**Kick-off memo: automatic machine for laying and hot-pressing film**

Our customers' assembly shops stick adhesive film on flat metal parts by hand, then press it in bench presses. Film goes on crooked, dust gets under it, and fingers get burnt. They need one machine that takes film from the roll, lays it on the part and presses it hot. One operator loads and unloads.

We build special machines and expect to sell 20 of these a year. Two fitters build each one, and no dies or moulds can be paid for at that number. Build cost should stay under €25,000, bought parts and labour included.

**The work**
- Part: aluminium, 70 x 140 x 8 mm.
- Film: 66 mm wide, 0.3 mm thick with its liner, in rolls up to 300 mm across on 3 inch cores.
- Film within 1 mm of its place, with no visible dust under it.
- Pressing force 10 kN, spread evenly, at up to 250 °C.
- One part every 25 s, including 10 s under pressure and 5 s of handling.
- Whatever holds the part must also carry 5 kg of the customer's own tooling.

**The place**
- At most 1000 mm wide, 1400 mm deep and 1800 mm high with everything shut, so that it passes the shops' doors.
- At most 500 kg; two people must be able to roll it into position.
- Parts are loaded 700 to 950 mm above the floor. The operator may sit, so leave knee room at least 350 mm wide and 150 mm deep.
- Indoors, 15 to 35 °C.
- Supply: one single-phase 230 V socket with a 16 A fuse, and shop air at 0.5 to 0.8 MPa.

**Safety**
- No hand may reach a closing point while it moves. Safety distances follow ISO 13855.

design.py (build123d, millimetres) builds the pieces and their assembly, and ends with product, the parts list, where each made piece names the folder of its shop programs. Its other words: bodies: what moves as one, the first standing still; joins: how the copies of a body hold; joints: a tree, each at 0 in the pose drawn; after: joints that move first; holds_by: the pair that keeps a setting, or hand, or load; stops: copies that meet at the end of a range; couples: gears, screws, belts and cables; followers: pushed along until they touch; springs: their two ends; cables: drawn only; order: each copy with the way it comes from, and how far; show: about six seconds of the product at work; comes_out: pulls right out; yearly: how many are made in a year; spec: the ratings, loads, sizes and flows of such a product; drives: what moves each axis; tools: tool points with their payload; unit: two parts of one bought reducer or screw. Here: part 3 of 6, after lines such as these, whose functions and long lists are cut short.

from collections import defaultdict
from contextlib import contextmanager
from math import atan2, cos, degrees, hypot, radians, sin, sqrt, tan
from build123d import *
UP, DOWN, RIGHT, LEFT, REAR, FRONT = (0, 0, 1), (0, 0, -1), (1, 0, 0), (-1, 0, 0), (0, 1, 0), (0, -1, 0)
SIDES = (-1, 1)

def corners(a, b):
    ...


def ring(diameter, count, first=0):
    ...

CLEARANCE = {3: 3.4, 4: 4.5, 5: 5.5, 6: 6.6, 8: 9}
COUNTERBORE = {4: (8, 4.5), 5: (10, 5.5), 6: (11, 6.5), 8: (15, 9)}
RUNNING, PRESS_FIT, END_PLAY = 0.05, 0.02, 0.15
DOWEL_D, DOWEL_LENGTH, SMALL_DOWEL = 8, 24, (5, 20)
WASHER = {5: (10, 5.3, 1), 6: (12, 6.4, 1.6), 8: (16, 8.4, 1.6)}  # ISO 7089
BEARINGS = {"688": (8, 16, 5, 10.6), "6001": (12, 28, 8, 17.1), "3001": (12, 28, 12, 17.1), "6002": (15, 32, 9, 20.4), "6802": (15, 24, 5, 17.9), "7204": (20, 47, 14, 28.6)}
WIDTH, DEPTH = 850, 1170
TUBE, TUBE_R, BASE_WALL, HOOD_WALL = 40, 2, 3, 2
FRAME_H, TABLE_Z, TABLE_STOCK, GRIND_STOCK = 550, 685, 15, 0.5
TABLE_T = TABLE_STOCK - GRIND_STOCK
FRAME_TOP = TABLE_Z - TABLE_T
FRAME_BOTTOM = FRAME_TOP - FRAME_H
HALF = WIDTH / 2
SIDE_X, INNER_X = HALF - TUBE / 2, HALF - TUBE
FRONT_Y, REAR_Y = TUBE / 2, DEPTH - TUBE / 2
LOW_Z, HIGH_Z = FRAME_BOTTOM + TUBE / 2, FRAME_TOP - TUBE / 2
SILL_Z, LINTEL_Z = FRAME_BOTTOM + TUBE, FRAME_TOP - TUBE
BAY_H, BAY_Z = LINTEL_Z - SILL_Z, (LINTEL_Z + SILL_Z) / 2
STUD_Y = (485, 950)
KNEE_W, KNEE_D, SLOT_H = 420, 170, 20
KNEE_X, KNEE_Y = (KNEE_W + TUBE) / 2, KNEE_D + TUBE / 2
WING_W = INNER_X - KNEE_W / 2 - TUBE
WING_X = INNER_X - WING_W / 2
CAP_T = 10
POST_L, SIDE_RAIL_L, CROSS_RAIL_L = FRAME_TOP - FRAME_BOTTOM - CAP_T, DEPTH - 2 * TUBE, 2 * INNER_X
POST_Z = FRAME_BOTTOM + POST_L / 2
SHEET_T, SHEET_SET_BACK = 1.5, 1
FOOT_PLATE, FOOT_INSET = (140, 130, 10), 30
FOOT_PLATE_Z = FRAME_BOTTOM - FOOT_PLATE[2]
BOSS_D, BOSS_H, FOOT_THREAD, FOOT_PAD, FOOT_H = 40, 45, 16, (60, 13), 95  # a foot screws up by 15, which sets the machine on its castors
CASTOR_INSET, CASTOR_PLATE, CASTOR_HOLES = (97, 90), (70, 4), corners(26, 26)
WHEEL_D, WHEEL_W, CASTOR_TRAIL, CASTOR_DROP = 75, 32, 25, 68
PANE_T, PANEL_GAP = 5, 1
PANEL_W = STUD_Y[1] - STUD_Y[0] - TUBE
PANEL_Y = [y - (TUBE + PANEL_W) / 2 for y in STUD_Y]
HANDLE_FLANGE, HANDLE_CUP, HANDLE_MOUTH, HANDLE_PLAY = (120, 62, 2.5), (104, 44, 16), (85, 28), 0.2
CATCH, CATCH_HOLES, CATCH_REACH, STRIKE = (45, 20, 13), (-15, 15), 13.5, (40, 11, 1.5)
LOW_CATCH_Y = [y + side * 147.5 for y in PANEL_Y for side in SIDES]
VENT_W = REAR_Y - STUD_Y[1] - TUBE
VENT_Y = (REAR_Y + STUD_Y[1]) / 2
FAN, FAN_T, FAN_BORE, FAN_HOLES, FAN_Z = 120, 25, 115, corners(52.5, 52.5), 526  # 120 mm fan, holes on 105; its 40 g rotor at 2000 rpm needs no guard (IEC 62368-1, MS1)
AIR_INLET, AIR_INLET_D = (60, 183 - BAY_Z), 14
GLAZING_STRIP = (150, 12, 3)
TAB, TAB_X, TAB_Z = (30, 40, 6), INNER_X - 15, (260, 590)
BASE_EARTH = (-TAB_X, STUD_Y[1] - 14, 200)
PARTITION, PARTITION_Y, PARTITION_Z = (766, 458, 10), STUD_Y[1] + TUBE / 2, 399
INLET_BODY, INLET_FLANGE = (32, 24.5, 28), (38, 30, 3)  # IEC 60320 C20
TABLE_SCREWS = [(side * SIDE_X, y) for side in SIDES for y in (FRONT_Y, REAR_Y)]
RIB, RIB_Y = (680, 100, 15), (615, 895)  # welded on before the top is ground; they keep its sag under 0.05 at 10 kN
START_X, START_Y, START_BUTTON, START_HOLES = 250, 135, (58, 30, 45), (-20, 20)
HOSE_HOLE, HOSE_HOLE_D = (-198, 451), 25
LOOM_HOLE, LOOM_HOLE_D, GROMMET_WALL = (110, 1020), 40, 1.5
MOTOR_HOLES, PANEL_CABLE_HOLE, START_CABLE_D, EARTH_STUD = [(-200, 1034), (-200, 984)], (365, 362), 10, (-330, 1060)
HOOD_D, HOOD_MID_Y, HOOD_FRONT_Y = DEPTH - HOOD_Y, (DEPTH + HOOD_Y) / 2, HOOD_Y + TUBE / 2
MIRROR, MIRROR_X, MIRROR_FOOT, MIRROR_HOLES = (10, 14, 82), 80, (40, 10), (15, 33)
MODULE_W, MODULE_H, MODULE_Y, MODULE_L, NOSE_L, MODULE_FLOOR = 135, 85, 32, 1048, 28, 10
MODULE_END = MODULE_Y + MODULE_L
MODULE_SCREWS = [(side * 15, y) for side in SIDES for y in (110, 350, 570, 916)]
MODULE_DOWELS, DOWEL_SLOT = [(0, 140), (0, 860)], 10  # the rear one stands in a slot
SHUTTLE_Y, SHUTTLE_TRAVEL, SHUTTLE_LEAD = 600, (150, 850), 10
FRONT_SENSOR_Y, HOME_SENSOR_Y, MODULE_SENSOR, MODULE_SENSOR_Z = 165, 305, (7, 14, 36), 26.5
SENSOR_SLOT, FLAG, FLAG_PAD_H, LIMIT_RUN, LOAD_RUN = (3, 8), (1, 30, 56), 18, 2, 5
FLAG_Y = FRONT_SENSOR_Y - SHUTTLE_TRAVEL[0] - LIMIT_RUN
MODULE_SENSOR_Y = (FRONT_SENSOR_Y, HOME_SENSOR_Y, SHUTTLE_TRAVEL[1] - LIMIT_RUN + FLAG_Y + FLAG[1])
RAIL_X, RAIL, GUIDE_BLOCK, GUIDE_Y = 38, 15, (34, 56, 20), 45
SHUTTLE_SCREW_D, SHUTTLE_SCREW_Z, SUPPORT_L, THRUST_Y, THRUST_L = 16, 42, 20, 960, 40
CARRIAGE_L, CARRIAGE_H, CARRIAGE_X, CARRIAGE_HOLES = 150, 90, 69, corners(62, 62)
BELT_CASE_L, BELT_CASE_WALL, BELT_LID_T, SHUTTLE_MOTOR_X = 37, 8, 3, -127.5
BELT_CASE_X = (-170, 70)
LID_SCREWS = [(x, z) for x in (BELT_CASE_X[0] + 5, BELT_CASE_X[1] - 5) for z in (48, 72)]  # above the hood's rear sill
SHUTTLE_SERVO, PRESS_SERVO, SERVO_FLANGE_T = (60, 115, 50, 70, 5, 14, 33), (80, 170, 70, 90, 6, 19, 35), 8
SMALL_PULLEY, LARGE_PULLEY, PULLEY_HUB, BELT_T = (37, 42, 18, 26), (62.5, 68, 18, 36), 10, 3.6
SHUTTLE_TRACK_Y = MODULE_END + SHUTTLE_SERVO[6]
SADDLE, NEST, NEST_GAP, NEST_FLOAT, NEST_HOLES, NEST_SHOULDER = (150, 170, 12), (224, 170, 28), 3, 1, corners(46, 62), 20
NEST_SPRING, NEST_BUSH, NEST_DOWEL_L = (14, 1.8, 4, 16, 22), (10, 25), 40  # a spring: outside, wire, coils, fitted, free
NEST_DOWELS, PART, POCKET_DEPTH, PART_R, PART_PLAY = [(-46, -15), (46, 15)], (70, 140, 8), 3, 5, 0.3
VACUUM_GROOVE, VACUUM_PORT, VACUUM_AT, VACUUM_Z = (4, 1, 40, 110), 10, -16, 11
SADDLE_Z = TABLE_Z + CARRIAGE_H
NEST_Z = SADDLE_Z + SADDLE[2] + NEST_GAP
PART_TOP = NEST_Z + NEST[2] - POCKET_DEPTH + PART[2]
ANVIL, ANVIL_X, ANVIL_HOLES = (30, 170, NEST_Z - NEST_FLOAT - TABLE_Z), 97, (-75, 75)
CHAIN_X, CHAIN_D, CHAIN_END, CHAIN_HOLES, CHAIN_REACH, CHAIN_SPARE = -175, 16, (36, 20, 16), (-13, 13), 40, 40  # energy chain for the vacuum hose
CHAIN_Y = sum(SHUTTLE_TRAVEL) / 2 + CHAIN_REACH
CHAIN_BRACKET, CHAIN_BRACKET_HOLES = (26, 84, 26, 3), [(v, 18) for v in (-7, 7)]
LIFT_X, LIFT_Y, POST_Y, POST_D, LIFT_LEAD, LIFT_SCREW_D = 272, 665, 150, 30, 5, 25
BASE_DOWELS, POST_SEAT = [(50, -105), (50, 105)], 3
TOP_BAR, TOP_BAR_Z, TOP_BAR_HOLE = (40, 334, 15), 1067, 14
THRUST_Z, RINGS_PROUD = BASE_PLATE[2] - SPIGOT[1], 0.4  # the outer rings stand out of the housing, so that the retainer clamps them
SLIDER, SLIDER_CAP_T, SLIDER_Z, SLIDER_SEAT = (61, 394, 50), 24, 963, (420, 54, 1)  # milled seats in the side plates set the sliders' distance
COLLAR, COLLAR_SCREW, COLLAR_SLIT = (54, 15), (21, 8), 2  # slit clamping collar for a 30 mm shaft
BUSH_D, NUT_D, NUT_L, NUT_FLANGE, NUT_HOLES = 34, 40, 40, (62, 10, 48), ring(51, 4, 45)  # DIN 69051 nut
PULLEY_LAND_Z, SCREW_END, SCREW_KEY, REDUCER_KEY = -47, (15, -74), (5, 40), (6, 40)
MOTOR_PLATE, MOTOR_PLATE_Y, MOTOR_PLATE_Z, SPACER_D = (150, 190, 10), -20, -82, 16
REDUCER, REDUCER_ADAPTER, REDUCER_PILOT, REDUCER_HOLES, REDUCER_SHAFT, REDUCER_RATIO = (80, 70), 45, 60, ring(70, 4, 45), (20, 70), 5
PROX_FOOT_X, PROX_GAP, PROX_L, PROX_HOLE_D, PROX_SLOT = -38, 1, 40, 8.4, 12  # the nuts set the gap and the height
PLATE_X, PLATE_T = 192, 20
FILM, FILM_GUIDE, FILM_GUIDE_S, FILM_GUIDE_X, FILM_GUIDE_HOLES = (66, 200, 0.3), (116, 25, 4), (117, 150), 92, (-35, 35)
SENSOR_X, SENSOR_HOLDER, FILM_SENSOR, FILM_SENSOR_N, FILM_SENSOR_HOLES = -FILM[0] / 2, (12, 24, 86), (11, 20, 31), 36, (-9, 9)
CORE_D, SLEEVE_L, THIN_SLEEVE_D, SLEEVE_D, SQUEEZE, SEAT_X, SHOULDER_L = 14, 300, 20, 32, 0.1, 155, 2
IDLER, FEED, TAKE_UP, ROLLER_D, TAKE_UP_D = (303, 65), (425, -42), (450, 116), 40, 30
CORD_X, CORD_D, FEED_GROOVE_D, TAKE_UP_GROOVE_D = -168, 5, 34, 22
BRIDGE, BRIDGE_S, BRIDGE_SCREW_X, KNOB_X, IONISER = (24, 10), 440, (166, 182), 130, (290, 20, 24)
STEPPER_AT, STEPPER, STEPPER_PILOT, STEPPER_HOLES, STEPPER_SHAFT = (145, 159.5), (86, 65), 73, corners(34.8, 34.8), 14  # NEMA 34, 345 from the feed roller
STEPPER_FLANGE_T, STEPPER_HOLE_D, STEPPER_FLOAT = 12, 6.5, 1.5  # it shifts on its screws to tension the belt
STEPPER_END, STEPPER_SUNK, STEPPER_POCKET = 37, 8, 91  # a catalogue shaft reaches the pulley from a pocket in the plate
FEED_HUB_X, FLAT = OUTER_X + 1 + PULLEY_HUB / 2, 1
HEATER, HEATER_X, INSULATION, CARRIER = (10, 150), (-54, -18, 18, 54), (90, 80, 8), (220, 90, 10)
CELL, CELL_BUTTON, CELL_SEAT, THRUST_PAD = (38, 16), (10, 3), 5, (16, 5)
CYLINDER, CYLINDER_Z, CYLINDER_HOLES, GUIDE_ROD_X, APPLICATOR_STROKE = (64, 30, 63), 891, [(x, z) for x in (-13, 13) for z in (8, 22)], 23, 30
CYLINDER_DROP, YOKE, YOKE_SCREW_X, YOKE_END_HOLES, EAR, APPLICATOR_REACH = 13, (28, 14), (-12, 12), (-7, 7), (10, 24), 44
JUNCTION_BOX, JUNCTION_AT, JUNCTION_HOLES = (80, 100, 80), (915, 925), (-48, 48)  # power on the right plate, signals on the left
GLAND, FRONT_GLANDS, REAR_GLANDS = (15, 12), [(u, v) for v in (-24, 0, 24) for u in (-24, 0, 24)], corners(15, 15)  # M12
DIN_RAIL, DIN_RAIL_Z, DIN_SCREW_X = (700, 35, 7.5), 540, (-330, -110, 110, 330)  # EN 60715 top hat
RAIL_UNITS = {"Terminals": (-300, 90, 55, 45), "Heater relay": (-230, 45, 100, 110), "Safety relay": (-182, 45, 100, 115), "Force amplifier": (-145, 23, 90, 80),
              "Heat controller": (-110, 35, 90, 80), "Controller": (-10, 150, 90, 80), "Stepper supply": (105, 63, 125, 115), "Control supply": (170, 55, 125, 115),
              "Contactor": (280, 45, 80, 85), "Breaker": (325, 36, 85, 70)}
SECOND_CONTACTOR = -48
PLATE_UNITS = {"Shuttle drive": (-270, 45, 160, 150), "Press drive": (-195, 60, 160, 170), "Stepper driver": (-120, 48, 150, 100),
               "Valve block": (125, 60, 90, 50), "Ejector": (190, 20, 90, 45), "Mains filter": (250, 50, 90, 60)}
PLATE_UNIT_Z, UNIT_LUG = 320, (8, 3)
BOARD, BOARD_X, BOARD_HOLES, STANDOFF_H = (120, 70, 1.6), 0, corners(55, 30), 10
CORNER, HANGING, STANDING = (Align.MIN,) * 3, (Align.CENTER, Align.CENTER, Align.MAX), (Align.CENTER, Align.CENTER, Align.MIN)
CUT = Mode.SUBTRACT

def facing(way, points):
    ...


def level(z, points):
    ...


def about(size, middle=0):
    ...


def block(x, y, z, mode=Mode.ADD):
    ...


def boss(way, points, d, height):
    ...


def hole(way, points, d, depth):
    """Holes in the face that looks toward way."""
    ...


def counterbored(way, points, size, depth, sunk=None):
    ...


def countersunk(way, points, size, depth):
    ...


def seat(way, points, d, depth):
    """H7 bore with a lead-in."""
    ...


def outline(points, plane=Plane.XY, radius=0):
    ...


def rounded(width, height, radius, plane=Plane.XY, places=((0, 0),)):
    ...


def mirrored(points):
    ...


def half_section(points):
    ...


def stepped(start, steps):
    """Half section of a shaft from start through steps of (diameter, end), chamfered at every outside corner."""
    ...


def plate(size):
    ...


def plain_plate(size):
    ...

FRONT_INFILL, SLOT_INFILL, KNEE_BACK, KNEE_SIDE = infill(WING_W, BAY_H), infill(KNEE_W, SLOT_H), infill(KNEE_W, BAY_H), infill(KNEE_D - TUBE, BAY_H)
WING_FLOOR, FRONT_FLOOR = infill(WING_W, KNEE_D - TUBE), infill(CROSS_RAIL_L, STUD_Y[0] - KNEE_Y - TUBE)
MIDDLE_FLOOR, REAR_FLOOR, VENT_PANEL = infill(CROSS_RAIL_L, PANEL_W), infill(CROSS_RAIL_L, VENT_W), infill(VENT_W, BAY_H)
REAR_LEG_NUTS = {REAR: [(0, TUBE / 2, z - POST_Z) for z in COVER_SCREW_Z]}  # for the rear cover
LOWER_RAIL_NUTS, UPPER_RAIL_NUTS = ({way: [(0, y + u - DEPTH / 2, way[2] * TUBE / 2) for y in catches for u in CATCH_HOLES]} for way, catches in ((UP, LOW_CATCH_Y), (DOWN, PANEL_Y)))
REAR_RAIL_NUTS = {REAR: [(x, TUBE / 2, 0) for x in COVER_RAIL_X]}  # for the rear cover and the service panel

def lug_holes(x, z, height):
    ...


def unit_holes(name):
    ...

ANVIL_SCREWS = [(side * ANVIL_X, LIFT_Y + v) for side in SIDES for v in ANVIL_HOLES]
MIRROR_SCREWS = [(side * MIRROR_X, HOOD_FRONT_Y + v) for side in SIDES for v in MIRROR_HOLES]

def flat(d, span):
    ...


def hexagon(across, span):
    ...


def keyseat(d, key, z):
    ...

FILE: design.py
def make_mains_inlet():
    """Snaps into a window of the service panel, whose face is z = 0."""
    width, height, depth = INLET_BODY
    with BuildPart() as piece:
        extrude(rounded(*INLET_FLANGE[:2], 2), amount=INLET_FLANGE[2])
        block(about(width), about(height), (-depth, 0))
        for side in SIDES:
            edge = side * height / 2
            extrude(outline([(edge, -SHEET_T - 8), (edge + side * (HANDLE_PLAY + 0.4), -SHEET_T), (edge, -SHEET_T)], Plane.YZ), amount=5, both=True)
        extrude(rounded(width - 3, height - 2.5, 3, Plane.XY.offset(INLET_FLANGE[2])), amount=-22, mode=CUT)
        with Locations((-6.5, -4, -19), (6.5, -4, -19), (0, 4, -19)):
            Box(5, 2, 16, align=STANDING)
    return piece.part


def make_air_inlet():
    with BuildPart() as piece:
        revolve(stepped(-20, [(AIR_INLET_D, 0), (19, 3), (13, 5)]), Axis.Z)
        hole(UP, [(0, 0, 5)], 8, 25)
    return piece.part


def light_guard(size, holes):
    thick, depth, height = size
    with BuildPart() as piece:
        block((-thick, 0), about(depth), about(height))
        block((-thick, 1 - thick), about(10), about(height), CUT)
        counterbored(LEFT, [(-thick, u, v) for u, v in holes], 5, thick)
    return piece.part


def make_curtain_mirror():
    width = MIRROR[0]
    with BuildPart() as piece:
        plate(MIRROR)
        block(about(width), (0, MIRROR_FOOT[0]), (0, MIRROR_FOOT[1]))
        hole(DOWN, [(0, v, 0) for v in MIRROR_HOLES], 4, MIRROR_FOOT[1])
    return piece.part


def make_start_button():
    """A touch button in its guard."""
    width, depth, height = START_BUTTON
    with BuildPart() as piece:
        with BuildSketch(Plane.XZ):
            with Locations((0, height - width / 2)):
                Circle(width / 2)
            Rectangle(width, height - width / 2, align=(Align.CENTER, Align.MIN))
            split(bisect_by=Plane.ZX)
        extrude(amount=depth / 2, both=True)
        fillet(piece.edges().filter_by(GeomType.CIRCLE), 4)
        extrude(rounded(32, 22, 8, Plane.XZ.offset(depth / 2), [(0, 23)]), amount=-20, mode=CUT)
        for side in SIDES:
            hole((side, 0, 1), [(side * 22, 0, height - 7)], 14, 4)
        hole(DOWN, [(u, 0, 0) for u in START_HOLES], 4, 9)
    return piece.part


def make_din_rail():
    length, width, height = DIN_RAIL
    with BuildPart() as piece:
        extrude(outline(mirrored([(13.5, 0), (13.5, height - 1), (width / 2, height - 1), (width / 2, height), (12.5, height), (12.5, 1)]), Plane.YZ), amount=length / 2, both=True)
        hole(DOWN, [(x, 0, 0) for x in DIN_SCREW_X], CLEARANCE[4], 1)
    return piece.part


def rail_unit(name):
    """z = 0 is the partition; two latches snap behind the rail's flanges."""
    _, width, height, depth = RAIL_UNITS[name]
    _, span, seat_z = DIN_RAIL
    with BuildPart() as piece:
        block(about(width), about(height), (seat_z, 0.7 * depth))
        block(about(width), about(0.55 * height), (0.7 * depth, depth))
        block(about(width), about(span + 6), (seat_z, seat_z + 14), CUT)
        block(about(width), about(span - 2), (seat_z, seat_z + 14))
        for side in SIDES:
            latch = [(0, seat_z + 14), (0, seat_z - 1), (-0.6, seat_z - 1), (0, seat_z - 4), (1.5, seat_z - 4), (1.5, seat_z + 14)]
            extrude(outline([(side * (span / 2 + u), z) for u, z in latch], Plane.YZ), amount=width / 2, both=True)
    return piece.part


def plate_unit(name):
    return lug_unit(*PLATE_UNITS[name][1:])


def lug_unit(width, height, depth):
    reach, thick = UNIT_LUG
    with BuildPart() as piece:
        block(about(width), about(height), (0, depth))
        block(about(width), about(height + 4 * reach), (0, thick))
        with Locations(*((0, v * height / 3.5, depth) for v in (-1, 0, 1))):
            Box(width / 2, height / 6, 8, align=STANDING)
        hole(DOWN, level(0, lug_holes(0, 0, height)), CLEARANCE[4], thick)
    return piece.part


def make_standoff():
    with BuildPart() as piece:
        hexagon(5.5, (0, STANDOFF_H))
        boss(DOWN, [(0, 0, 0)], 3, 6)
        hole(UP, [(0, 0, STANDOFF_H)], 3, 7)
    return piece.part


# ======== Bought: the shuttle's module. x = 0 is its centre line, z = 0 the table
def make_module_base():
    half = MODULE_W / 2
    with BuildPart() as piece:
        slots = [p for z in (10, 24, 38) for p in ((half, z), (half - 4, z), (half - 4, z + 5), (half, z + 5))]
        extrude(outline(mirrored([(half, 0), *slots, (half, 54), (half - 11, 66), (half - 12.5, 66), (half - 12.5, 58), (half - 9.5, 55), (half - 9.5, MODULE_FLOOR)]), Plane.XZ),
                amount=MODULE_L, dir=REAR)
        hole(DOWN, [(x, y - MODULE_Y, 0) for x, y in MODULE_SCREWS], 6, MODULE_FLOOR)
        front, rear = ((x, y - MODULE_Y, 0) for x, y in MODULE_DOWELS)
        seat(DOWN, [front], DOWEL_D, MODULE_FLOOR)
        with BuildSketch(Plane(rear)):
            SlotOverall(DOWEL_SLOT, DOWEL_D + PRESS_FIT, rotation=90)
        extrude(amount=MODULE_FLOOR, mode=CUT)
    return piece.part


COVER_SEAM = (38, 39.5)
COVER_CROWN = [(56, MODULE_H - 8), (56, MODULE_H - 6), (46, MODULE_H), (COVER_SEAM[1], MODULE_H), (COVER_SEAM[1], MODULE_H - 1), (COVER_SEAM[0], MODULE_H - 1), (COVER_SEAM[0], MODULE_H)]
COVER_UNDER = [(54, MODULE_H - 8), (43, MODULE_H - 3)]
COVER_SCREWS = [(side * 32, y) for side in SIDES for y in (SUPPORT_L / 2, THRUST_Y - MODULE_Y + THRUST_L / 2)]


def make_module_cover():
    with BuildPart() as piece:
        extrude(outline(mirrored(COVER_CROWN) + mirrored(COVER_UNDER)[::-1], Plane.XZ), amount=MODULE_L, dir=REAR)
        countersunk(UP, level(MODULE_H, COVER_SCREWS), 4, 3)
    return piece.part


def make_module_nose():
    half = MODULE_W / 2 + 5
    with BuildPart() as piece:
        with BuildSketch(Plane.XZ) as section:
            add(outline(mirrored([(half - 13, 0), (half, 13), (half, 66), (half - 22, MODULE_H + 1)])))
            fillet(section.vertices().filter_by(lambda corner: corner.Y > 20), 20)
        extrude(amount=NOSE_L)
        chamfer(piece.faces().sort_by(Axis.Y)[0].edges().filter_by(lambda edge: edge.center().Z > 1), 9)
        extrude(rounded(62, 26, 3, Plane.XZ.offset(NOSE_L), [(0, 45)]), amount=-1, mode=CUT)
        block(about(2 * half), (1 - NOSE_L, -NOSE_L), (18, 20), CUT)
        block(about(50), (3 - NOSE_L, -NOSE_L), (0, 7), CUT)
        for side in SIDES:
            block([side * x for x in COVER_SEAM], (0, -NOSE_L), (MODULE_H, MODULE_H + 1), CUT)
    return piece.part


def screw_support(length, bore_span, screws_y):
    with BuildPart() as piece:
        block(about(2 * 54), (0, length), (MODULE_FLOOR, MODULE_H - 12))
        block(about(2 * 42), (0, length), (MODULE_FLOOR, MODULE_H - 3))
        hole(FRONT, [(0, 0, SHUTTLE_SCREW_Z)], 22, length)
        hole(FRONT, [(0, bore_span[0], SHUTTLE_SCREW_Z)], BEARINGS["6001"][1], bore_span[1] - bore_span[0])
        hole(UP, [(x, screws_y, MODULE_H - 3) for x, _ in COVER_SCREWS[::2]], 4, 10)
    return piece.part


def make_front_support():
    return screw_support(SUPPORT_L, (SUPPORT_L - BEARINGS["6001"][2], SUPPORT_L), SUPPORT_L / 2)


def make_thrust_block():
    return screw_support(THRUST_L, (0, BEARINGS["3001"][2]), THRUST_L / 2)


RAIL_L = THRUST_Y - MODULE_Y - SUPPORT_L


def rail_section(play):
    half = RAIL / 2 + play
    return outline(mirrored([(half, 0), (half, 6 + play), (half - 2, 8 + play), (half - 2, 10 - play), (half, 12 - play), (half, RAIL + play)]), Plane.XZ)


def make_guide_rail():
    with BuildPart() as piece:
        extrude(rail_section(0), amount=RAIL_L / 2, both=True)
    return piece.part


def make_guide_block():
    with BuildPart() as piece:
        block(about(GUIDE_BLOCK[0]), about(GUIDE_BLOCK[1]), (4, 4 + GUIDE_BLOCK[2]))
        extrude(rail_section(RUNNING), amount=GUIDE_BLOCK[1], both=True, mode=CUT)
    return piece.part


SHUTTLE_NUT = (28, 45, 40, 10)


def make_carriage():
    under = MODULE_FLOOR + 4 + GUIDE_BLOCK[2]
    with BuildPart() as piece:
        extrude(outline(mirrored([(19, 20), (19, under), (54, under), (54, 67.5), (CARRIAGE_X, 67.5), (CARRIAGE_X, CARRIAGE_H), (57, CARRIAGE_H), (57, 76)]), Plane.XZ), amount=CARRIAGE_L / 2, both=True)
        hole(REAR, [(0, CARRIAGE_L / 2, SHUTTLE_SCREW_Z)], SHUTTLE_NUT[0], CARRIAGE_L)
        hole(UP, level(CARRIAGE_H, CARRIAGE_HOLES), 6, 14)
    return piece.part


def make_shuttle_nut():
    d, length, flange, thick = SHUTTLE_NUT
    with BuildPart() as piece:
        revolve(stepped(-length, [(d, 0), (flange, thick)]), Axis.Z)
        hole(UP, [(0, 0, thick)], SHUTTLE_SCREW_D + 2 * RUNNING, length + thick)
    return piece.part


def make_shuttle_screw():
    """z is the machine's y."""
    bore, _, width, _ = BEARINGS["6001"]
    start, collar = MODULE_Y + SUPPORT_L, THRUST_Y + BEARINGS["3001"][2]
    with BuildPart() as piece:
        revolve(stepped(start - width, [(bore, start), (SHUTTLE_SCREW_D, THRUST_Y), (bore, collar), (17, collar + width), (bore, SHUTTLE_TRACK_Y)]), Axis.Z)
    return piece.part


def buffer(length):
    with BuildPart() as piece:
        Cylinder(7, length, align=STANDING)
    return piece.part


def make_module_sensor():
    (thick, width, height), top = MODULE_SENSOR, 14
    with BuildPart() as piece:
        block((0, thick), about(width), (top - height, top))
        block((-4, 0), about(width), about(5))
        block(about(SENSOR_SLOT[0], thick / 2), about(width), (top - SENSOR_SLOT[1], top), CUT)
    return piece.part


def make_sensor_flag():
    thick, length, drop = FLAG
    blade, span = about(thick, (MODULE_W + MODULE_SENSOR[0]) / 2), (FLAG_Y, FLAG_Y + length)
    with BuildPart() as piece:
        block(blade, span, (CARRIAGE_H - drop, CARRIAGE_H))
        block((CARRIAGE_X, blade[0]), span, (CARRIAGE_H - FLAG_PAD_H, CARRIAGE_H))
    return piece.part


def make_belt_case():
    flange, _, pilot, circle, screw, _, _ = SHUTTLE_SERVO
    wall = 10
    with BuildPart() as piece:
        extrude(rounded(BELT_CASE_X[1] - BELT_CASE_X[0], MODULE_H, 8, Plane.XZ, [(sum(BELT_CASE_X) / 2, MODULE_H / 2)]), amount=BELT_CASE_L, dir=REAR)
        block((BELT_CASE_X[0] + wall, BELT_CASE_X[1] - wall), (BELT_CASE_WALL, BELT_CASE_L), (wall, MODULE_H - wall), CUT)
        hole(FRONT, [(SHUTTLE_MOTOR_X, 0, SHUTTLE_SCREW_Z)], pilot, BELT_CASE_WALL)
        hole(FRONT, [(0, 0, SHUTTLE_SCREW_Z)], SMALL_PULLEY[3] + 4, BELT_CASE_WALL)
        hole(FRONT, [(SHUTTLE_MOTOR_X + u, 0, SHUTTLE_SCREW_Z + v) for u, v in ring(circle, 4, 45)], screw, BELT_CASE_WALL)
        hole(REAR, [(x, BELT_CASE_L, z) for x, z in LID_SCREWS], 4, 10)
    return piece.part


def make_belt_lid():
    with BuildPart() as piece:
        extrude(rounded(BELT_CASE_X[1] - BELT_CASE_X[0], MODULE_H, 8, Plane.XZ, [(sum(BELT_CASE_X) / 2, MODULE_H / 2)]), amount=BELT_LID_T, dir=REAR)
        hole(FRONT, [(x, 0, z) for x, z in LID_SCREWS], CLEARANCE[4], BELT_LID_T)
    return piece.part


# ======== Bought: motors, gearing and belts. A shaft points to +z from its flange
def rotor_steps(shaft, length, size, play=0):
    """A rotor drum between two journals; with play, its room in the case."""
    return -0.8 * length - play, [(shaft + 2 * play, -0.7 * length - play), (size / 2 + 2 * play, -0.2 * length + play)]

def servo_case(servo):
    size, length, pilot, circle, screw, shaft, _ = servo
    start, steps = rotor_steps(shaft, length, size, RUNNING)
    holes = ring(circle, 4, 45)
    with BuildPart() as piece:
        extrude(rounded(size, size, 4), amount=-length)
        with Locations(*level(-SERVO_FLANGE_T, corners(size / 2, size / 2))):
            Box(size - 2 * holes[0][0] + 2 * screw, size - 2 * holes[0][0] + 2 * screw, length, align=HANGING, mode=CUT)
        boss(UP, [(0, 0, 0)], pilot, 3)
        with Locations(*((-size / 2, 0, -f * length) for f in (0.4, 0.85))):
            Box(26, 18, 20)  # power and encoder sockets
        hole(UP, level(0, holes), CLEARANCE[screw], SERVO_FLANGE_T)
        revolve(stepped(start, [*steps, (shaft + 2 * RUNNING, 5)]), Axis.Z, mode=CUT)
    return piece.part


def rotor(shaft, length, size, end, flat_span=None):
    start, steps = rotor_steps(shaft, length, size)
    with BuildPart() as piece:
        revolve(stepped(start, [*steps, (shaft, end)]), Axis.Z)
        if flat_span:
            flat(shaft, flat_span)
    return piece.part


def servo_rotor(servo):
    size, length, _, _, _, shaft, end = servo
    return rotor(shaft, length, size, end, (4, end))


STEPPER_CAP_T = 4


def make_stepper():
    size, length = STEPPER
    start, steps = rotor_steps(STEPPER_SHAFT, length, size, RUNNING)
    with BuildPart() as piece:
        extrude(rounded(size, size, 4), amount=-STEPPER_FLANGE_T)
        extrude(outline(ring(size / cos(radians(22.5)), 8, 22.5)), amount=length, dir=DOWN)
        boss(UP, [(0, 0, 0)], STEPPER_PILOT, 2)
        hole(UP, level(0, STEPPER_HOLES), STEPPER_HOLE_D, STEPPER_FLANGE_T)
        revolve(stepped(start, [*steps, (STEPPER_SHAFT + 2 * RUNNING, 5)]), Axis.Z, mode=CUT)
    return piece.part


def make_stepper_cap():
    with BuildPart() as piece:
        extrude(outline(ring(STEPPER[0], 8, 22.5), radius=10), amount=STEPPER_CAP_T, dir=DOWN)
    return piece.part


def make_stepper_rotor():
    return rotor(STEPPER_SHAFT, STEPPER[1], STEPPER[0], STEPPER_END, (PLATE_T - STEPPER_SUNK, STEPPER_END))


REDUCER_L = REDUCER[1] + REDUCER_ADAPTER
CARRIER_SPAN, SUN_D, CLAMP_D, CLAMP_Z = (-55, -25), 14, 32, 24 - REDUCER_L


def make_reducer_case():
    size, _, pilot, circle, screw, _, _ = PRESS_SERVO
    with BuildPart() as piece:
        Cylinder(REDUCER[0] / 2, REDUCER[1], align=HANGING)
        extrude(rounded(size, size, 4, Plane.XY.offset(-REDUCER_L)), amount=REDUCER_ADAPTER)
        boss(UP, [(0, 0, 0)], REDUCER_PILOT, 3)
        hole(UP, level(0, REDUCER_HOLES), 6, 12)
        hole(DOWN, level(-REDUCER_L, ring(circle, 4, 45)), screw, 15)
        hole(DOWN, [(0, 0, -REDUCER_L)], pilot, 4)
        hole(RIGHT, [(size / 2, 0, CLAMP_Z)], 9, size / 2)
        revolve(stepped(4 - REDUCER_L, [(CLAMP_D + 2 * RUNNING, -REDUCER[1] + RUNNING), (SUN_D + 2 * RUNNING, CARRIER_SPAN[0] - RUNNING), (64, CARRIER_SPAN[1] + RUNNING),
                                        (REDUCER_SHAFT[0] + 2 * RUNNING, 5)]), Axis.Z, mode=CUT)
    return piece.part


def make_reducer_input():
    with BuildPart() as piece:
        revolve(stepped(6 - REDUCER_L, [(CLAMP_D, -REDUCER[1]), (SUN_D, CARRIER_SPAN[0] + 20)]), Axis.Z)
        hole(DOWN, [(0, 0, -REDUCER_L)], PRESS_SERVO[5], PRESS_SERVO[6] + 1)
        hole(RIGHT, [(CLAMP_D / 2, 0, CLAMP_Z)], 5, CLAMP_D / 2)
    return piece.part


REDUCER_Z = MOTOR_PLATE_Z - MOTOR_PLATE[2]


def make_reducer_output():
    d, end = REDUCER_SHAFT
    with BuildPart() as piece:
        revolve(stepped(CARRIER_SPAN[0], [(62, CARRIER_SPAN[1]), (d, end)]), Axis.Z)
        hole(DOWN, [(0, 0, CARRIER_SPAN[0])], SUN_D + 2 * RUNNING, 21)
        keyseat(d, REDUCER_KEY, PULLEY_LAND_Z - REDUCER_Z)
    return piece.part


def pulley(size, bore, key=0, twin=False):  # drawn without its teeth
    """Its hub, with the set screw toward +x, is centred on the origin; the track lies above it."""
    teeth, flange, track, hub = size
    low, high = PULLEY_HUB / 2, PULLEY_HUB / 2 + track
    side = [(hub / 2, low), (flange / 2, low), (flange / 2, low + 1), (teeth / 2, low + 1), (teeth / 2, high - 1), (flange / 2, high - 1), (flange / 2, high), (bore / 2, high)]
    below = [(r, -z) for r, z in reversed(side)] if twin else [(bore / 2, -low), (hub / 2, -low)]
    with BuildPart() as piece:
        revolve(half_section(below + side), Axis.Z)
        hole(RIGHT, [(hub / 2, 0, 0)], 5, hub / 2)
        if key:
            block((0, bore / 2 + 0.4 * key + 0.3), about(key), about(2 * high), CUT)
    return piece.part


def belt(size, centres):  # drawn without its teeth
    """Lies on two equal pulleys, at the origin and on +x."""
    with BuildPart() as piece:
        with BuildSketch():
            with Locations((centres / 2, 0)):
                SlotCenterToCenter(centres, size[0] + 2 * BELT_T)
                SlotCenterToCenter(centres, size[0], mode=CUT)
        extrude(amount=(size[2] - 3) / 2, both=True)
    return piece.part


CORD_CENTRES = hypot(TAKE_UP[0] - FEED[0], TAKE_UP[1] - FEED[1])


def make_cord():
    large, small = (FEED_GROOVE_D + CORD_D) / 2, (TAKE_UP_GROOVE_D + CORD_D) / 2
    lean = (large - small) / CORD_CENTRES
    rise = sqrt(1 - lean ** 2)
    with BuildPart() as piece:
        with BuildLine() as path:
            Line((large * lean, large * rise), (CORD_CENTRES + small * lean, small * rise))
            ThreePointArc((CORD_CENTRES + small * lean, small * rise), (CORD_CENTRES + small, 0), (CORD_CENTRES + small * lean, -small * rise))
            Line((CORD_CENTRES + small * lean, -small * rise), (large * lean, -large * rise))
            ThreePointArc((large * lean, -large * rise), (-large, 0), (large * lean, large * rise))
        with BuildSketch(Plane(origin=(large * lean, large * rise, 0), z_dir=(rise, -lean, 0))):
            Circle(CORD_D / 2 - 0.02)
        sweep(path=path.wire())
    return piece.part


# ======== Bought: press and head
LOCK_NUT, SCREW_COLLAR, RUN_OUT, RUN_OUT_D = (20, 32, 8), (34, 52), (70, 73), 21


def make_lift_screw():
    """z = 0 is the table's top."""
    journal, _, width, _ = BEARINGS["7204"]
    top, seat_z = TOP_BAR_Z - TABLE_Z, THRUST_Z + 2 * width
    with BuildPart() as piece:
        revolve(stepped(SCREW_END[1], [(SCREW_END[0], THRUST_Z - LOCK_NUT[2] - 2), (journal, seat_z), (LIFT_SCREW_D, seat_z + SHOULDER_L), SCREW_COLLAR, (LIFT_SCREW_D, RUN_OUT[0]),
                                       (RUN_OUT_D, RUN_OUT[1]), (LIFT_SCREW_D, top - 2), (16, top), (BEARINGS["6001"][0], top + TOP_BAR[2])]), Axis.Z)
        keyseat(SCREW_END[0], SCREW_KEY, PULLEY_LAND_Z)
    return piece.part


def make_lift_nut():
    d, thick, flats = NUT_FLANGE
    with BuildPart() as piece:
        with BuildSketch():
            Circle(d / 2)
            Rectangle(flats, d, mode=Mode.INTERSECT)
        extrude(amount=-thick)
        revolve(stepped(0, [(NUT_D, NUT_L)]), Axis.Z)
        hole(UP, [(0, 0, NUT_L)], LIFT_SCREW_D + 2 * RUNNING, NUT_L + thick)
        hole(UP, level(0, NUT_HOLES + ring(51, 2, 90)), CLEARANCE[6], thick)
    return piece.part


def make_lock_nut():
    bore, d, thick = LOCK_NUT
    with BuildPart() as piece:
        revolve(stepped(-thick, [(d, -1.5), (d - 4, 0)]), Axis.Z)
        hole(UP, [(0, 0, 0)], bore, thick)
        with PolarLocations(d / 2, 4):
            Box(4, 4, 2 * thick, mode=CUT)
    return piece.part


def make_bush():
    with BuildPart() as piece:
        Cylinder((BUSH_D - RUNNING) / 2, SLIDER[2], align=STANDING)
        seat(DOWN, [(0, 0, 0)], POST_D + RUNNING, SLIDER[2])
    return piece.part


def make_collar():
    """The slit lies toward +x; the screw crosses it from +y."""
    (d, width), (x, y) = COLLAR, COLLAR_SCREW
    with BuildPart() as piece:
        Cylinder(d / 2, width, align=STANDING)
        hole(DOWN, [(0, 0, 0)], POST_D, width)
        block((0, d), about(COLLAR_SLIT), (0, width), CUT)
        counterbored(REAR, [(x, d / 2, width / 2)], 6, d / 2, sunk=d / 2 - y)
        hole(REAR, [(x, 0, width / 2)], 6, d / 2)
    return piece.part


def make_proximity_switch():
    with BuildPart() as piece:
        revolve(stepped(-PROX_L, [(8, 0)]), Axis.Z)
    return piece.part


def make_load_cell():  # the button's crown is drawn flat
    with BuildPart() as piece:
        revolve(stepped(0, [(CELL[0], CELL[1] - CELL_BUTTON[1]), (CELL_BUTTON[0], CELL[1])]), Axis.Z)
    return piece.part


def make_chain_end():
    width, _, height = CHAIN_END
    with BuildPart() as piece:
        plate(CHAIN_END)
        hole(FRONT, [(0, -CHAIN_END[1] / 2, height / 2)], 10, CHAIN_END[1])
        counterbored(UP, [(u, 0, height) for u in CHAIN_HOLES], 4, height)
    return piece.part


def make_heater():
    with BuildPart() as piece:
        revolve(stepped(-HEATER[1], [(HEATER[0] - RUNNING, 0), (7, 6)]), Axis.Z)
    return piece.part


def screw_in(size, length, across, height):
    """A fitting or sensor with a threaded stud and a hexagon."""
    with BuildPart() as piece:
        revolve(stepped(-length, [(size, 0), (across - 2, height)]), Axis.Z)
        hexagon(across, (0, 4))
    return piece.part


def make_vacuum_fitting():
    with BuildPart() as piece:
        add(screw_in(VACUUM_PORT, 8, 14, 16))
        hole(UP, [(0, 0, 16)], 4, 24)
    return piece.part


PISTON, CYLINDER_PORT_Z = (16, 10, 8), (36, 54)


def make_cylinder():
    """Guided cylinder; z = 0 is its lower face."""
    bore, piston, rod = PISTON
    top = CYLINDER[2] - 8
    with BuildPart() as piece:
        plate(CYLINDER)
        hole(DOWN, [(side * GUIDE_ROD_X, 0, 0) for side in SIDES], 10 + 2 * RUNNING, CYLINDER[2])
        hole(DOWN, [(0, 0, 0)], rod + 2 * RUNNING, top)
        hole(UP, [(0, 0, top)], bore, piston + APPLICATOR_STROKE)
        hole(FRONT, [(x, -CYLINDER[1] / 2, z) for x, z in CYLINDER_HOLES], 5, 8)
        boss(REAR, [(0, CYLINDER[1] / 2, z) for z in CYLINDER_PORT_Z], 8, 8)
    return piece.part


def make_piston():
    bore, piston, rod = PISTON
    top, thick = CYLINDER[2] - 8, 8
    with BuildPart() as piece:
        block(about(CYLINDER[0] - 2), about(CYLINDER[1] - 5), (-CYLINDER_DROP, thick - CYLINDER_DROP))
        boss(UP, [(side * GUIDE_ROD_X, 0, -CYLINDER_DROP) for side in SIDES], 10, CYLINDER_DROP + CYLINDER[2] - 3)
        boss(UP, [(0, 0, -CYLINDER_DROP)], rod, CYLINDER_DROP + top)
        boss(DOWN, [(0, 0, top)], bore - 2 * RUNNING, piston)
        hole(DOWN, [(x, 0, -CYLINDER_DROP) for x in YOKE_SCREW_X], 5, thick)
    return piece.part


def make_film_sensor():
    thick, width, height = FILM_SENSOR
    with BuildPart() as piece:
        extrude(rounded(width, height, 2, Plane.YZ), amount=thick)
        hole(LEFT, [(0, 0, v) for v in FILM_SENSOR_HOLES], CLEARANCE[3], thick)
    return piece.part


def make_ioniser():
    length, width, height = IONISER
    with BuildPart() as piece:
        block(about(length), about(width), (-height, 0))
        hole(UP, [(side * KNOB_X, 0, 0) for side in SIDES], 6, 13)
    return piece.part


def make_junction_box():
    depth, width, height = JUNCTION_BOX
    with BuildPart() as piece:
        extrude(rounded(width, height, 5, Plane.YZ), amount=-depth)
        block((-UNIT_LUG[1], 0), about(20), about(JUNCTION_HOLES[1] - JUNCTION_HOLES[0] + 12))
        hole(RIGHT, [(0, 0, v) for v in JUNCTION_HOLES], CLEARANCE[4], UNIT_LUG[1])
        for way, glands in ((FRONT, FRONT_GLANDS), (REAR, REAR_GLANDS)):
            boss(way, [(u - depth / 2, way[1] * width / 2, v) for u, v in glands], *GLAND)
    return piece.part


def make_film():
    return plain_plate(FILM)


def make_workpiece():
    with BuildPart() as piece:
        extrude(rounded(*PART[:2], PART_R + PART_PLAY), amount=PART[2])
    return piece.part


# ======== Where each copy goes, on which body, and in what order
# Set screws, and all screws of shuttle, head and drives, go in with thread locker; those in the platen with anti-seize paste
PLACES, BODIES, JOINS, SPRINGS, STEPS, BODY = defaultdict(list), defaultdict(list), [], [], [[]], ["frame"]


@contextmanager
def moving(body):
    BODY.append(body)
    yield
    BODY.pop()


@contextmanager
def group(name, way, travel, then=None):
    """What is put inside is built on the bench, and then fitted as one."""
    STEPS.append([])
    yield
    steps = STEPS.pop()
    STEPS[-1].append({"group": name, "steps": steps})
    step(["@" + name], way, travel, then)


def place(name, where, body=None):
    PLACES[name].append(where)
    copy = f"{name}-{len(PLACES[name])}"
    BODIES[body or BODY[-1]].append(copy)
    return copy


def step(copies, way, travel, then=None):
    """then: a second move, where the way out turns a corner."""
    STEPS[-1].append({"put": list(copies), **({"path": [[travel * v for v in way], list(then)]} if then else {"from": list(way), "travel": travel})})
    return copies


def put(name, places, way, travel=60, then=None):
    return step([place(name, where) for where in places], way, travel, then)


def fit(name, where, way, travel=60):
    return put(name, [where], way, travel)[0]


def wind(name, where):  # toothed belts are endless and go on over slack pulleys; the round belt is welded in place
    STEPS[-1].append({"put": [place(name, where)], "in_place": "wound"})


def join(how, copy, *others):
    JOINS.extend([copy, other, how] for other in others)


def toward(frame, way):
    return tuple(round(v, 6) for v in (frame * Pos(*way)).position - frame.position)


def screws(name, way, points, frame=Location(), clear=2, then=None):
    """Screws whose heads bear at points of the frame, driven from way."""
    return put(name, [frame * where for where in facing(way, points)], toward(frame, way), int(name.rpartition("x")[2]) + clear, then)


def rivet_nuts(host, faces, size=5):
    name, _, number = host.rpartition("-")
    frame = PLACES[name][int(number) - 1]
    for way, points in faces.items():
        join("crimp", host, *(fit(f"Rivet nut M{size}", frame * where, toward(frame, way)) for where in facing(way, points)))
    return host


def washers(size, way, points, frame=Location()):
    """Gives the points on which the screws' heads then bear."""
    put(f"Washer M{size}", [frame * where for where in facing(way, points)], toward(frame, way), 10)
    return [tuple(Vector(point) + Vector(way) * WASHER[size][2]) for point in points]


def pin_pair(names, host, way, points, frame=Location(), travel=20):
    """A round pin locates; a diamond pin clocks, with its relief along the line between the two."""
    line = Vector(points[1]) - Vector(points[0])
    join("press", host, *(fit(name, frame * posed(point, line, way), toward(frame, way), travel) for name, point in zip(names, points)))


def earth_screw(name, way, point):
    """A ring terminal under a screw of its own."""
    put("Earth tag", facing(way, [point]), way, 10)
    screws(name, way, [tuple(Vector(point) + Vector(way))], clear=30)


def posed(origin, x_dir, z_dir):
    return Location(Plane(origin=origin, x_dir=x_dir, z_dir=z_dir))


def upright(way, origin):
    """A panel that looks toward way, with its y upward."""
    return posed(origin, Vector(UP).cross(Vector(way)), way)


def turned_round(side):
    return Rot(0, 0, 90 - 90 * side)


def weld(members, name, size, places, way, standing=False):
    """Puts members into a weldment and welds each to those that it meets."""
    for where in places:
        ends = [(where * Pos(side * size[0] / 2, side * size[1] / 2, (side + standing) * size[2] / 2)).position for side in SIDES]
        low, high = [min(v) for v in zip(*ends)], [max(v) for v in zip(*ends)]
        copy = fit(name, where, way, 60)
        for other, other_low, other_high in members:
            shared = sorted(min(b, d) - max(a, c) for a, b, c, d in zip(low, high, other_low, other_high))
            if shared[0] > -0.01 and shared[1] > 1:
                join("weld", copy, other)
        members.append((copy, low, high))


def weld_tubes(members, name, axis, length, places, way=UP):
    weld(members, name, [length if axis == a else TUBE for a in "XYZ"], places, way)


def bearing(kind, where, body, way, shaft, travel, how="press"):
    """Fast on its shaft; the outer ring belongs to the body that is being built."""
    inner, outer = place(f"Inner ring {kind}", where, body), place(f"Outer ring {kind}", where)
    step([inner, outer], way, travel)
    join(how, inner, shaft)
    return outer


def catch(name, origin, inward, up):
    where = posed(origin, Vector(inward).cross(Vector(up)), up)
    copy = fit(name, where, up, 15)
    screws("Screw M4x16", UP, [(u, 0, CATCH[2] - COUNTERBORE[4][1]) for u in CATCH_HOLES], where, 20)
    return copy


def clamp_collar(name, where, shaft, way, travel, screw="Screw M6x20"):
    with group(f"{name} {len(PLACES[name]) + 1}", way, travel):
        join("clamp", fit(name, where, way), shaft)
        screws(screw, REAR, [(*COLLAR_SCREW, COLLAR[1] / 2)], where)


def chain_end(where, screw):
    fit("Chain end", where, UP)
    screws(screw, UP, [(u, 0, CHAIN_END[2] - COUNTERBORE[4][1]) for u in CHAIN_HOLES], where)


def sprung(name, places, way, travel, ends, size):
    """ends: the bodies on which the springs bear."""
    for copy, where in zip(put(name, places, way, travel), places):
        SPRINGS.append({"copy": copy, "from": [ends[0], list(where.position)], "to": [ends[1], list((where * Pos(0, 0, size[3])).position)]})


# ---- 1. The base weldment, its feet and castors
SHEET_FACE = SHEET_SET_BACK + SHEET_T
CORNER_WAYS = corners(1, 1)


def from_corner(i, j, x, y, z):
    return i * (HALF - x), DEPTH / 2 + j * (DEPTH / 2 - y), z


with group("base", UP, 50):
    base = []
    weld_tubes(base, "Lower side rail", "Y", SIDE_RAIL_L, [Pos(-SIDE_X, DEPTH / 2, LOW_Z)])
    weld_tubes(base, "Cross rail", "X", CROSS_RAIL_L, [Pos(0, y, LOW_Z) for y in (KNEE_Y, *STUD_Y)])
    weld_tubes(base, "Lower side rail", "Y", SIDE_RAIL_L, [Pos(SIDE_X, DEPTH / 2, LOW_Z)])
    weld_tubes(base, "Front leg", "Z", POST_L, [Pos(side * SIDE_X, FRONT_Y, POST_Z) for side in SIDES])
    weld_tubes(base, "Rear leg", "Z", POST_L, [Pos(side * SIDE_X, REAR_Y, POST_Z) for side in SIDES])
    weld_tubes(base, "Rear rail", "X", CROSS_RAIL_L, [Pos(0, REAR_Y, LOW_Z)], DOWN)
    weld_tubes(base, "Front sill", "X", WING_W, [Pos(side * WING_X, FRONT_Y, LOW_Z) for side in SIDES], DOWN)
    weld_tubes(base, "Knee sill", "Y", KNEE_D - TUBE, [Pos(side * KNEE_X, (KNEE_D + TUBE) / 2, LOW_Z) for side in SIDES])
    weld_tubes(base, "Knee post", "Z", BAY_H + TUBE, [Pos(side * KNEE_X, FRONT_Y, BAY_Z - TUBE / 2) for side in SIDES], FRONT)
    weld_tubes(base, "Knee rail", "X", KNEE_W, [Pos(0, FRONT_Y, LINTEL_Z - SLOT_H - TUBE / 2)], FRONT)
    weld_tubes(base, "Stud", "Z", BAY_H, [Pos(side * x, y, BAY_Z) for side in SIDES for x, y in ((KNEE_X, KNEE_Y), *((SIDE_X, y) for y in STUD_Y))])
    weld(base, "Leg cap", (TUBE, TUBE, CAP_T), [Pos(x, y, FRAME_TOP - CAP_T) for x, y in TABLE_SCREWS], UP, True)
    weld_tubes(base, "Upper side rail", "Y", SIDE_RAIL_L, [Pos(side * SIDE_X, DEPTH / 2, HIGH_Z) for side in SIDES])
    weld_tubes(base, "Cross rail", "X", CROSS_RAIL_L, [Pos(0, y, HIGH_Z) for y in (FRONT_Y, KNEE_Y, *STUD_Y)])
    weld_tubes(base, "Rear rail", "X", CROSS_RAIL_L, [Pos(0, REAR_Y, HIGH_Z)])
    floor_z = SILL_Z - SHEET_FACE
    weld(base, "Wing floor", WING_FLOOR, [Pos(side * WING_X, (KNEE_D + TUBE) / 2, floor_z) for side in SIDES], UP, True)
    weld(base, "Front floor", FRONT_FLOOR, [Pos(0, (KNEE_Y + STUD_Y[0]) / 2, floor_z)], DOWN, True)
    weld(base, "Middle floor", MIDDLE_FLOOR, [Pos(0, PANEL_Y[1], floor_z)], DOWN, True)
    weld(base, "Rear floor", REAR_FLOOR, [Pos(0, VENT_Y, floor_z)], DOWN, True)
    weld(base, "Foot plate", FOOT_PLATE, [posed(from_corner(i, j, FOOT_PLATE[0] / 2, FOOT_PLATE[1] / 2, FOOT_PLATE_Z if i == j else FRAME_BOTTOM), (i, 0, 0), (0, 0, i * j))
                                          for i, j in CORNER_WAYS], DOWN, True)
    weld(base, "Foot boss", (BOSS_D, BOSS_D, BOSS_H), [Pos(from_corner(i, j, FOOT_INSET, FOOT_INSET, FOOT_PLATE_Z - BOSS_H)) for i, j in CORNER_WAYS], DOWN, True)
    weld(base, "Knee back", KNEE_BACK, [upright(FRONT, (0, KNEE_D + SHEET_FACE, BAY_Z))], FRONT, True)
    for side in SIDES:
        weld(base, "Knee side", KNEE_SIDE, [upright((-side, 0, 0), (side * (KNEE_W / 2 + SHEET_FACE), (KNEE_D + TUBE) / 2, BAY_Z))], (-side, 0, 0), True)
    weld(base, "Front infill", FRONT_INFILL, [upright(FRONT, (side * WING_X, SHEET_FACE, BAY_Z)) for side in SIDES], FRONT, True)
    weld(base, "Slot infill", SLOT_INFILL, [upright(FRONT, (0, SHEET_FACE, LINTEL_Z - SLOT_H / 2))], FRONT, True)
    weld(base, "Tab", TAB, [upright(FRONT, (side * TAB_X, PARTITION_Y - PARTITION[2], z)) for side in SIDES for z in TAB_Z], FRONT, True)
    weld(base, "Tab", TAB, [upright(REAR, BASE_EARTH)], FRONT, True)
    vent = upright(RIGHT, (HALF - SHEET_FACE, VENT_Y, BAY_Z))
    weld(base, "Vent panel", VENT_PANEL, [vent], RIGHT, True)
    weld(base, "Vent strip", GLAZING_STRIP, [upright(LEFT, (PANE_T + GLAZING_STRIP[2] - HALF, VENT_Y, BAY_Z + side * (BAY_H - GLAZING_STRIP[1]) / 2)) for side in SIDES], LEFT, True)
    weld(base, "Vent strip", GLAZING_STRIP, [upright(LEFT, (PANE_T + GLAZING_STRIP[2] - HALF, VENT_Y + side * (VENT_W - GLAZING_STRIP[1]) / 2, BAY_Z)) * Rot(0, 0, 90) for side in SIDES], LEFT, True)
    for k in (1, 2):
        rivet_nuts(f"Rear leg-{k}", REAR_LEG_NUTS)
        rivet_nuts(f"Rear rail-{k}", REAR_RAIL_NUTS)
        rivet_nuts(f"Lower side rail-{k}", LOWER_RAIL_NUTS, 4)
        rivet_nuts(f"Upper side rail-{k}", UPPER_RAIL_NUTS, 4)
    for i, j in CORNER_WAYS:
        swivel = Pos(from_corner(i, j, *CASTOR_INSET, FOOT_PLATE_Z)) * Rot(0, 0, 180 * (j > 0) + 90 * (i != j))
        step([place("Castor fork", swivel), place("Castor wheel", swivel * Pos(0, -CASTOR_TRAIL, -CASTOR_DROP) * Rot(0, 90, 0))], DOWN, 20)
        screws("Screw M6x12", DOWN, level(-CASTOR_PLATE[1], CASTOR_HOLES), swivel, FOOT_PLATE_Z)
        with group(f"foot {i} {j}", DOWN, 50):
            fit("Foot", Pos(from_corner(i, j, FOOT_INSET, FOOT_INSET, 0)), DOWN)
            fit("Foot nut", Pos(from_corner(i, j, FOOT_INSET, FOOT_INSET, FOOT_PLATE_Z - BOSS_H - 8)), UP)


# ---- 2. The switchgear, fans and catches. Both fans blow outward; the air comes in by the louvres
def fan(inward, x, wall):
    behind = upright(inward, (x, VENT_Y, FAN_Z))
    fit("Fan", behind, inward)
    screws("Button screw M4x35", DOWN, level(-wall, FAN_HOLES), behind)
    put("Fan nut", [behind * Pos(u, v, FAN_T) for u, v in FAN_HOLES], inward, 20)


fan(LEFT, HALF - SHEET_FACE, SHEET_T)
earth_screw("Screw M6x10", FRONT, BASE_EARTH)
with group("partition", REAR, 220):
    fit("Partition", upright(FRONT, (0, PARTITION_Y, PARTITION_Z)), FRONT)
    din = fit("Top hat rail", upright(REAR, (0, PARTITION_Y, DIN_RAIL_Z)), REAR)
    screws("Button screw M4x10", REAR, [(x, PARTITION_Y + 1, DIN_RAIL_Z) for x in DIN_SCREW_X])
    for name, x in [*((name, unit[0]) for name, unit in RAIL_UNITS.items()), ("Contactor", RAIL_UNITS["Contactor"][0] + SECOND_CONTACTOR)]:
        join("snap", fit(name, upright(REAR, (x, PARTITION_Y, DIN_RAIL_Z)), REAR), din)
    for name, (x, _, _, _) in PLATE_UNITS.items():
        fit(name, upright(REAR, (x, PARTITION_Y, PLATE_UNIT_Z)), REAR)
        screws("Screw M4x12", REAR, [(x, PARTITION_Y + UNIT_LUG[1], z) for x, z in unit_holes(name)])
    board = upright(REAR, (BOARD_X, PARTITION_Y, PLATE_UNIT_Z))
    put("Standoff", [board * Pos(u, v, 0) for u, v in BOARD_HOLES], REAR, 10)
    fit("Sensor board", board * Pos(0, 0, STANDOFF_H), REAR)
    screws("Screw M3x8", UP, level(STANDOFF_H + BOARD[2], BOARD_HOLES), board)
screws("Screw M6x20", REAR, washers(6, REAR, [(side * TAB_X, PARTITION_Y, z) for side in SIDES for z in TAB_Z]))
fit("Air inlet", vent * Pos(*AIR_INLET, SHEET_T), RIGHT, 25)
fit("Air inlet nut", vent * Pos(*AIR_INLET, -5), LEFT, 20)
with group("vent window", LEFT, 60):
    join("glue", fit("Vent window", upright(LEFT, (PANE_T - HALF, VENT_Y, BAY_Z)), LEFT), *(f"Vent strip-{k + 1}" for k in range(4)))  # bonding tape
    fan(RIGHT, PANE_T - HALF, PANE_T)
PANEL_CATCHES = {(side, middle): [(catch("Catch" if up == UP else "Door catch", (side * SIDE_X, y, z), (-side, 0, 0), up), y, z + up[2] * (CATCH[2] + 2) / 2)
                                  for y, z, up in [*((y, SILL_Z, UP) for y in LOW_CATCH_Y if abs(y - middle) < PANEL_W / 2), (middle, LINTEL_Z, DOWN)]]
                 for side in SIDES for middle in PANEL_Y}

# ---- 3. The table and the shuttle
ON_TABLE = Pos(0, 0, TABLE_Z)
UNDER_TABLE = TABLE_Z - TABLE_T
with group("table", UP, RIB[1] + 60):
    join("weld", fit("Table", ON_TABLE, UP), *put("Rib", [upright(FRONT, (0, y + RIB[2] / 2, UNDER_TABLE - RIB[1] / 2)) for y in RIB_Y], DOWN))
    join("press", "Table-1", *put("Dowel", [Pos(x, y, UNDER_TABLE) for x, y in MODULE_DOWELS], UP, 30))
    for side in SIDES:
        pin_pair(("Dowel", "Diamond pin"), "Table-1", UP, level(UNDER_TABLE, [(side * (LIFT_X + u), LIFT_Y + v) for u, v in BASE_DOWELS]), travel=30)
    put("Anvil", [Pos(side * ANVIL_X, LIFT_Y, TABLE_Z) for side in SIDES], UP)
    screws("Screw M8x30", DOWN, level(UNDER_TABLE, ANVIL_SCREWS))
    put("Curtain mirror", [Pos(side * MIRROR_X, HOOD_FRONT_Y, TABLE_Z) for side in SIDES], UP)
    screws("Screw M4x20", DOWN, level(UNDER_TABLE, MIRROR_SCREWS))
    chain_end(Pos(CHAIN_X, CHAIN_Y, TABLE_Z), "Screw M4x20")
    put("Start button", [Pos(side * START_X, START_Y, TABLE_Z) for side in SIDES], UP)
    screws("Screw M4x20", DOWN, [(side * START_X + u, START_Y, UNDER_TABLE) for side in SIDES for u in START_HOLES])
    earth_screw("Screw M6x12", DOWN, (*EARTH_STUD, UNDER_TABLE))
    for name, points in (("Grommet", [HOSE_HOLE, PANEL_CABLE_HOLE, *MOTOR_HOLES]), ("Loom grommet", [LOOM_HOLE])):
        join("snap", "Table-1", *put(name, facing(UP, level(TABLE_Z, points)), UP, 25))
screws("Screw M8x16", UP, level(TABLE_Z - COUNTERBORE[8][1], TABLE_SCREWS))


def along_module(y, x=0, z=SHUTTLE_SCREW_Z):
    return posed((x, y, TABLE_Z + z), RIGHT, REAR)


SHUTTLE_HUB_Y = SHUTTLE_TRACK_Y - SMALL_PULLEY[2] - PULLEY_HUB / 2
with group("module", UP, 100):
    rail_y, rail_z = MODULE_Y + SUPPORT_L + RAIL_L / 2, TABLE_Z + MODULE_FLOOR
    rings = {"Module": along_module(MODULE_Y + SUPPORT_L - BEARINGS["6001"][2]), "Thrust": along_module(THRUST_Y)}
    step([*(place(name, ON_TABLE * Pos(0, MODULE_Y, 0)) for name in ("Module base", "Module cover", "Module nose", "Front support")),
          place("Thrust block", ON_TABLE * Pos(0, THRUST_Y, 0)), place("Belt case", ON_TABLE * Pos(0, MODULE_END, 0)),
          *(place("Guide rail", Pos(side * RAIL_X, rail_y, rail_z)) for side in SIDES),
          *(place("Front buffer", along_module(MODULE_Y + SUPPORT_L, side * RAIL_X, 50)) for side in SIDES),
          *(place("Rear buffer", along_module(SHUTTLE_TRAVEL[1] + CARRIAGE_L / 2, side * RAIL_X, 50)) for side in SIDES),
          *(place("Module sensor", ON_TABLE * Pos(MODULE_W / 2, y, MODULE_SENSOR_Z)) for y in MODULE_SENSOR_Y),
          *(place(f"{name} outer ring", where) for name, where in rings.items()), *(place(f"{name} inner ring", where, "shuttle screw") for name, where in rings.items()),
          place("Shuttle screw", along_module(0), "shuttle screw"), place("Module pulley", along_module(SHUTTLE_HUB_Y), "shuttle screw"),
          *(place(name, ON_TABLE * Pos(0, SHUTTLE_Y, 0), "shuttle") for name in ("Carriage", "Sensor flag")), place("Shuttle nut", along_module(SHUTTLE_Y + CARRIAGE_L / 2), "shuttle"),
          *(place("Guide block", Pos(x, SHUTTLE_Y + y, rail_z), "shuttle") for x, y in corners(RAIL_X, GUIDE_Y))], UP, 100)
    screws("Sunk screw M4x10", UP, level(MODULE_H, COVER_SCREWS), ON_TABLE * Pos(0, MODULE_Y, 0))
    motor = along_module(MODULE_END, SHUTTLE_MOTOR_X)
    with group("shuttle motor", FRONT, 40):
        step([place("Shuttle servo", motor), place("Shuttle rotor", motor, "shuttle motor")], FRONT, 40)
        with moving("shuttle motor"):
            fit("Motor pulley", along_module(SHUTTLE_HUB_Y, SHUTTLE_MOTOR_X), REAR, 30)
            screws("Set screw M5x6", RIGHT, [(SHUTTLE_SERVO[5] / 2 - FLAT + 6, 0, 0)], along_module(SHUTTLE_HUB_Y, SHUTTLE_MOTOR_X))
    screws("Screw M5x16", DOWN, level(-SERVO_FLANGE_T, ring(SHUTTLE_SERVO[3], 4, 45)), motor)
    wind("Shuttle belt", along_module(SHUTTLE_TRACK_Y - SMALL_PULLEY[2] / 2, SHUTTLE_MOTOR_X))
    fit("Belt lid", ON_TABLE * Pos(0, MODULE_END + BELT_CASE_L, 0), REAR)
    screws("Button screw M4x10", REAR, [(x, MODULE_END + BELT_CASE_L + BELT_LID_T, TABLE_Z + z) for x, z in LID_SCREWS])

for row in sorted({y for _, y in MODULE_SCREWS}):
    screws("Screw M6x25", DOWN, [(x, y, UNDER_TABLE) for x, y in MODULE_SCREWS if y == row], clear=TUBE + 5)
with moving("shuttle"):
    saddle, nest = Pos(0, SHUTTLE_Y, SADDLE_Z), Pos(0, SHUTTLE_Y, NEST_Z)
    fit("Saddle", saddle, UP)
    screws("Screw M6x16", UP, level(SADDLE[2] - COUNTERBORE[6][1], CARRIAGE_HOLES), saddle)
    pin_pair(("Nest dowel", "Nest diamond pin"), "Saddle-1", UP, level(0, NEST_DOWELS), saddle, 60)
    guides = [saddle * Pos(x, y, SADDLE[2]) for x, y in NEST_HOLES]
    sprung("Nest spring", guides, UP, 30, ("shuttle", "nest"), NEST_SPRING)
    with moving("nest"), group("nest", UP, 60):
        fit("Nest", nest, UP)
        join("press", "Nest-1", *put("Nest bush", [nest * Pos(x, y, 0) for x, y in NEST_DOWELS], DOWN, 30))
        put("Vacuum fitting", [nest * where for where in facing(LEFT, [(-NEST[0] / 2, 0, VACUUM_Z)])], LEFT, 12)
        bracket = nest * Pos(-NEST[0] / 2, CHAIN_REACH, 0)
        fit("Chain bracket", bracket, LEFT)
        screws("Screw M4x12", LEFT, [(-CHAIN_BRACKET[3], v, z) for v, z in CHAIN_BRACKET_HOLES], bracket)
        chain_end(nest * Pos(CHAIN_X, CHAIN_REACH, CHAIN_BRACKET[3]), "Screw M4x16")
    put("Shoulder screw 6x20", guides, UP, 45)
with moving("nest"):
    join("rests", fit("Workpiece", Pos(0, SHUTTLE_Y, PART_TOP - PART[2]), UP), "Nest-1")

# ---- 4. The posts and the press screws
LIFTS = {side: Pos(side * LIFT_X, LIFT_Y, TABLE_Z) * turned_round(side) for side in SIDES}
LIFT_SCREWS = {-1: "left screw", 1: "right screw"}
